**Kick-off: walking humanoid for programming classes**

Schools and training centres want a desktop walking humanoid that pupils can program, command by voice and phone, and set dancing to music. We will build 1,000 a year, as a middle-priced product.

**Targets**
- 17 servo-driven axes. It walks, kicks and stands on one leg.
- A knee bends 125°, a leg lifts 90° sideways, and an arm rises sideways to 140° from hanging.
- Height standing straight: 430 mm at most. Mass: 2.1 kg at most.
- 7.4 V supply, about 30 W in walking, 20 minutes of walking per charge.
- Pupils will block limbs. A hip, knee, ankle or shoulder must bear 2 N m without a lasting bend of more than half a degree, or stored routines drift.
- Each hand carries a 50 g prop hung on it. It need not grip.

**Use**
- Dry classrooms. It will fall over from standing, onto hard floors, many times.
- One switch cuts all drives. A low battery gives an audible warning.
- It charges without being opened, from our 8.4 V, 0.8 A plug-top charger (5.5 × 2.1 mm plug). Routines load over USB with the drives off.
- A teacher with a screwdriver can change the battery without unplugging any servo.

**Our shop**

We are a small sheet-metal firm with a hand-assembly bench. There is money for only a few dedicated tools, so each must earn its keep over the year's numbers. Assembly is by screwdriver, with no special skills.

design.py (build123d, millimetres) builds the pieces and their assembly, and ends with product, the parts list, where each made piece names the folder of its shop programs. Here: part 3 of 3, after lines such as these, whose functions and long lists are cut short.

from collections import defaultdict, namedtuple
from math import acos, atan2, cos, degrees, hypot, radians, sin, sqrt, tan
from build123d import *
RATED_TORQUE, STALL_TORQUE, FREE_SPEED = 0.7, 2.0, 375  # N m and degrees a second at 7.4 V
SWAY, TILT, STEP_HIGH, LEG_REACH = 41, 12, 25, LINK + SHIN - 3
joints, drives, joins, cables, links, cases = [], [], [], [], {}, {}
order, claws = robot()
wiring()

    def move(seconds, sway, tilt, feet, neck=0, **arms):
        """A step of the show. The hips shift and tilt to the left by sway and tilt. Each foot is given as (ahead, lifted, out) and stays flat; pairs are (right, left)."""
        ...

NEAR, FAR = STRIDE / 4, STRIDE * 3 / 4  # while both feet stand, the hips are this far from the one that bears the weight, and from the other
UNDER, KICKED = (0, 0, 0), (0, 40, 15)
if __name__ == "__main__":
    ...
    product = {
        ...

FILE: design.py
        # Rails: the 7.4 V pack (37 A, 75 A for 10 s) feeds the controller by two 14 AWG cores and an XT60 plug (30 A, 60 A peak).
        #   Servo rail 7.4 V: 4 A walking, 18 A with all 17 at rated torque, 51 A with all at stall. It passes a 30 A fuse, a 1 mOhm shunt and two P-channel transistors
        #     (1.5 mOhm together, 1.4 W at 30 A). They conduct only while the power switch is on and the processor allows it, so the switch cuts all drives.
        #     The processor reads the shunt: it relaxes the pose after 1 s over 18 A, and shuts the rail after 0.2 s over 30 A, before the fuse blows.
        #   5 V, 0.4 A: a 2 A step-down converter (0.2 W lost) with its own polyfuse ahead of the main fuse, for the three modules, the buzzer and the eyes.
        #   3.3 V, 0.1 A: a regulator fed by 5 V or by USB, for processor and memory; so routines are loaded with the servos off.
        #   Charging: the socket takes the plug-top charger for two cells that comes with the robot (8.4 V, 0.8 A, with its own lamp), and feeds the pack through a diode
        #     and the 2 A polyfuse. The pack's own board balances its cells and cuts off a charge that is too high or too hot. Its five-core balance lead brings the tap
        #     between the cells and the thermistor to the processor, for the battery alarm. The robot is charged switched off, so that the charge ends by itself.
        # Each of the 17 servos has motor driver and potentiometer inside, and no brake. Its three-core lead (3 A at stall) ends in its own XH plug,
        #   behind its own polyfuse, and on one pin of the processor, which starts the servos in turn. A blocked servo switches its own motor off;
        #   the polyfuse guards lead and plug (3 A): it holds 1.5 A cold and 1.1 A on the warm board (rated torque takes 1.05 A), and is sure to trip at 2.8 A.
        #   Leg leads run in spiral wrap tied to the yokes and the controller, arm leads in wrap tied to the back plate. The servos are ordered with leads of 150 mm
        #   (shoulder pitch, hip roll), 250 (neck), 300 (hip pitch), 350 (knee), 400 (elbow, ankle pitch), 450 (shoulder roll) and 500 (ankle roll): at least 30 more than the longest way
        #   that each takes within the ranges. What is left over lies doubled in the wrap, or in the torso between the shoulder servos, and is not drawn
        # Voice module (microphone) and radio module: a four-core cable each, 5 V and a serial port at 3.3 V levels. Music module: six cores, two of them its amplifier's output,
        #   which the controller passes on to the speaker's plug. Eye board: two cores on a PH plug, which fits no other socket, switched by a transistor.
        # The battery alarm is a buzzer on the controller. The USB socket has a TVS array on its data lines and its 5 V.
        "cables": cables,
        "order": order,
        "show": [
            {"light": True, "seconds": 0.2},
            move(0.9, SWAY, TILT / 2, ((-FAR, 0, 0), (NEAR, 0, 0)), shoulder_roll=(30, 75), elbow=(-20, 0)),
            move(0.4, SWAY, TILT, ((-FAR, STEP_HIGH, 0), UNDER)),
            move(0.5, SWAY, TILT, ((FAR, STEP_HIGH, 0), UNDER), neck=30, shoulder_pitch=(25, -30)),
            move(0.4, SWAY, TILT / 2, ((FAR, 0, 0), (-NEAR, 0, 0))),
            move(1.1, -SWAY, -TILT / 2, ((NEAR, 0, 0), (-FAR, 0, 0)), shoulder_roll=(75, 30), elbow=(0, -20)),
            move(0.4, -SWAY, -TILT, (UNDER, (-FAR, STEP_HIGH, 0))),
            move(0.7, -SWAY, -1.5 * TILT, (UNDER, KICKED), neck=-60, shoulder_pitch=(-40, -40), shoulder_roll=(120, 125), elbow=(45, 55)),
            move(0.7, -SWAY, -TILT, (UNDER, (FAR, STEP_HIGH, 0)), neck=40, shoulder_pitch=(-20, 20), shoulder_roll=(90, 40), elbow=(-30, -45)),
            move(0.4, -SWAY, -TILT / 2, ((-NEAR, 0, 0), (FAR, 0, 0))),
            {"move": {drive["joint"]: 0 for drive in drives}, "seconds": 1.0},
        ],
        "spec": {"grams": 1900, "size": [None, None, 384], "volts": 7.4, "watts": 30, "run_hours": 0.33,
                 "loads": [{"joint": f"right {joint}", "newton_metres": STALL_TORQUE} for joint in ("hip roll", "knee", "ankle roll", "shoulder pitch")]},
    }
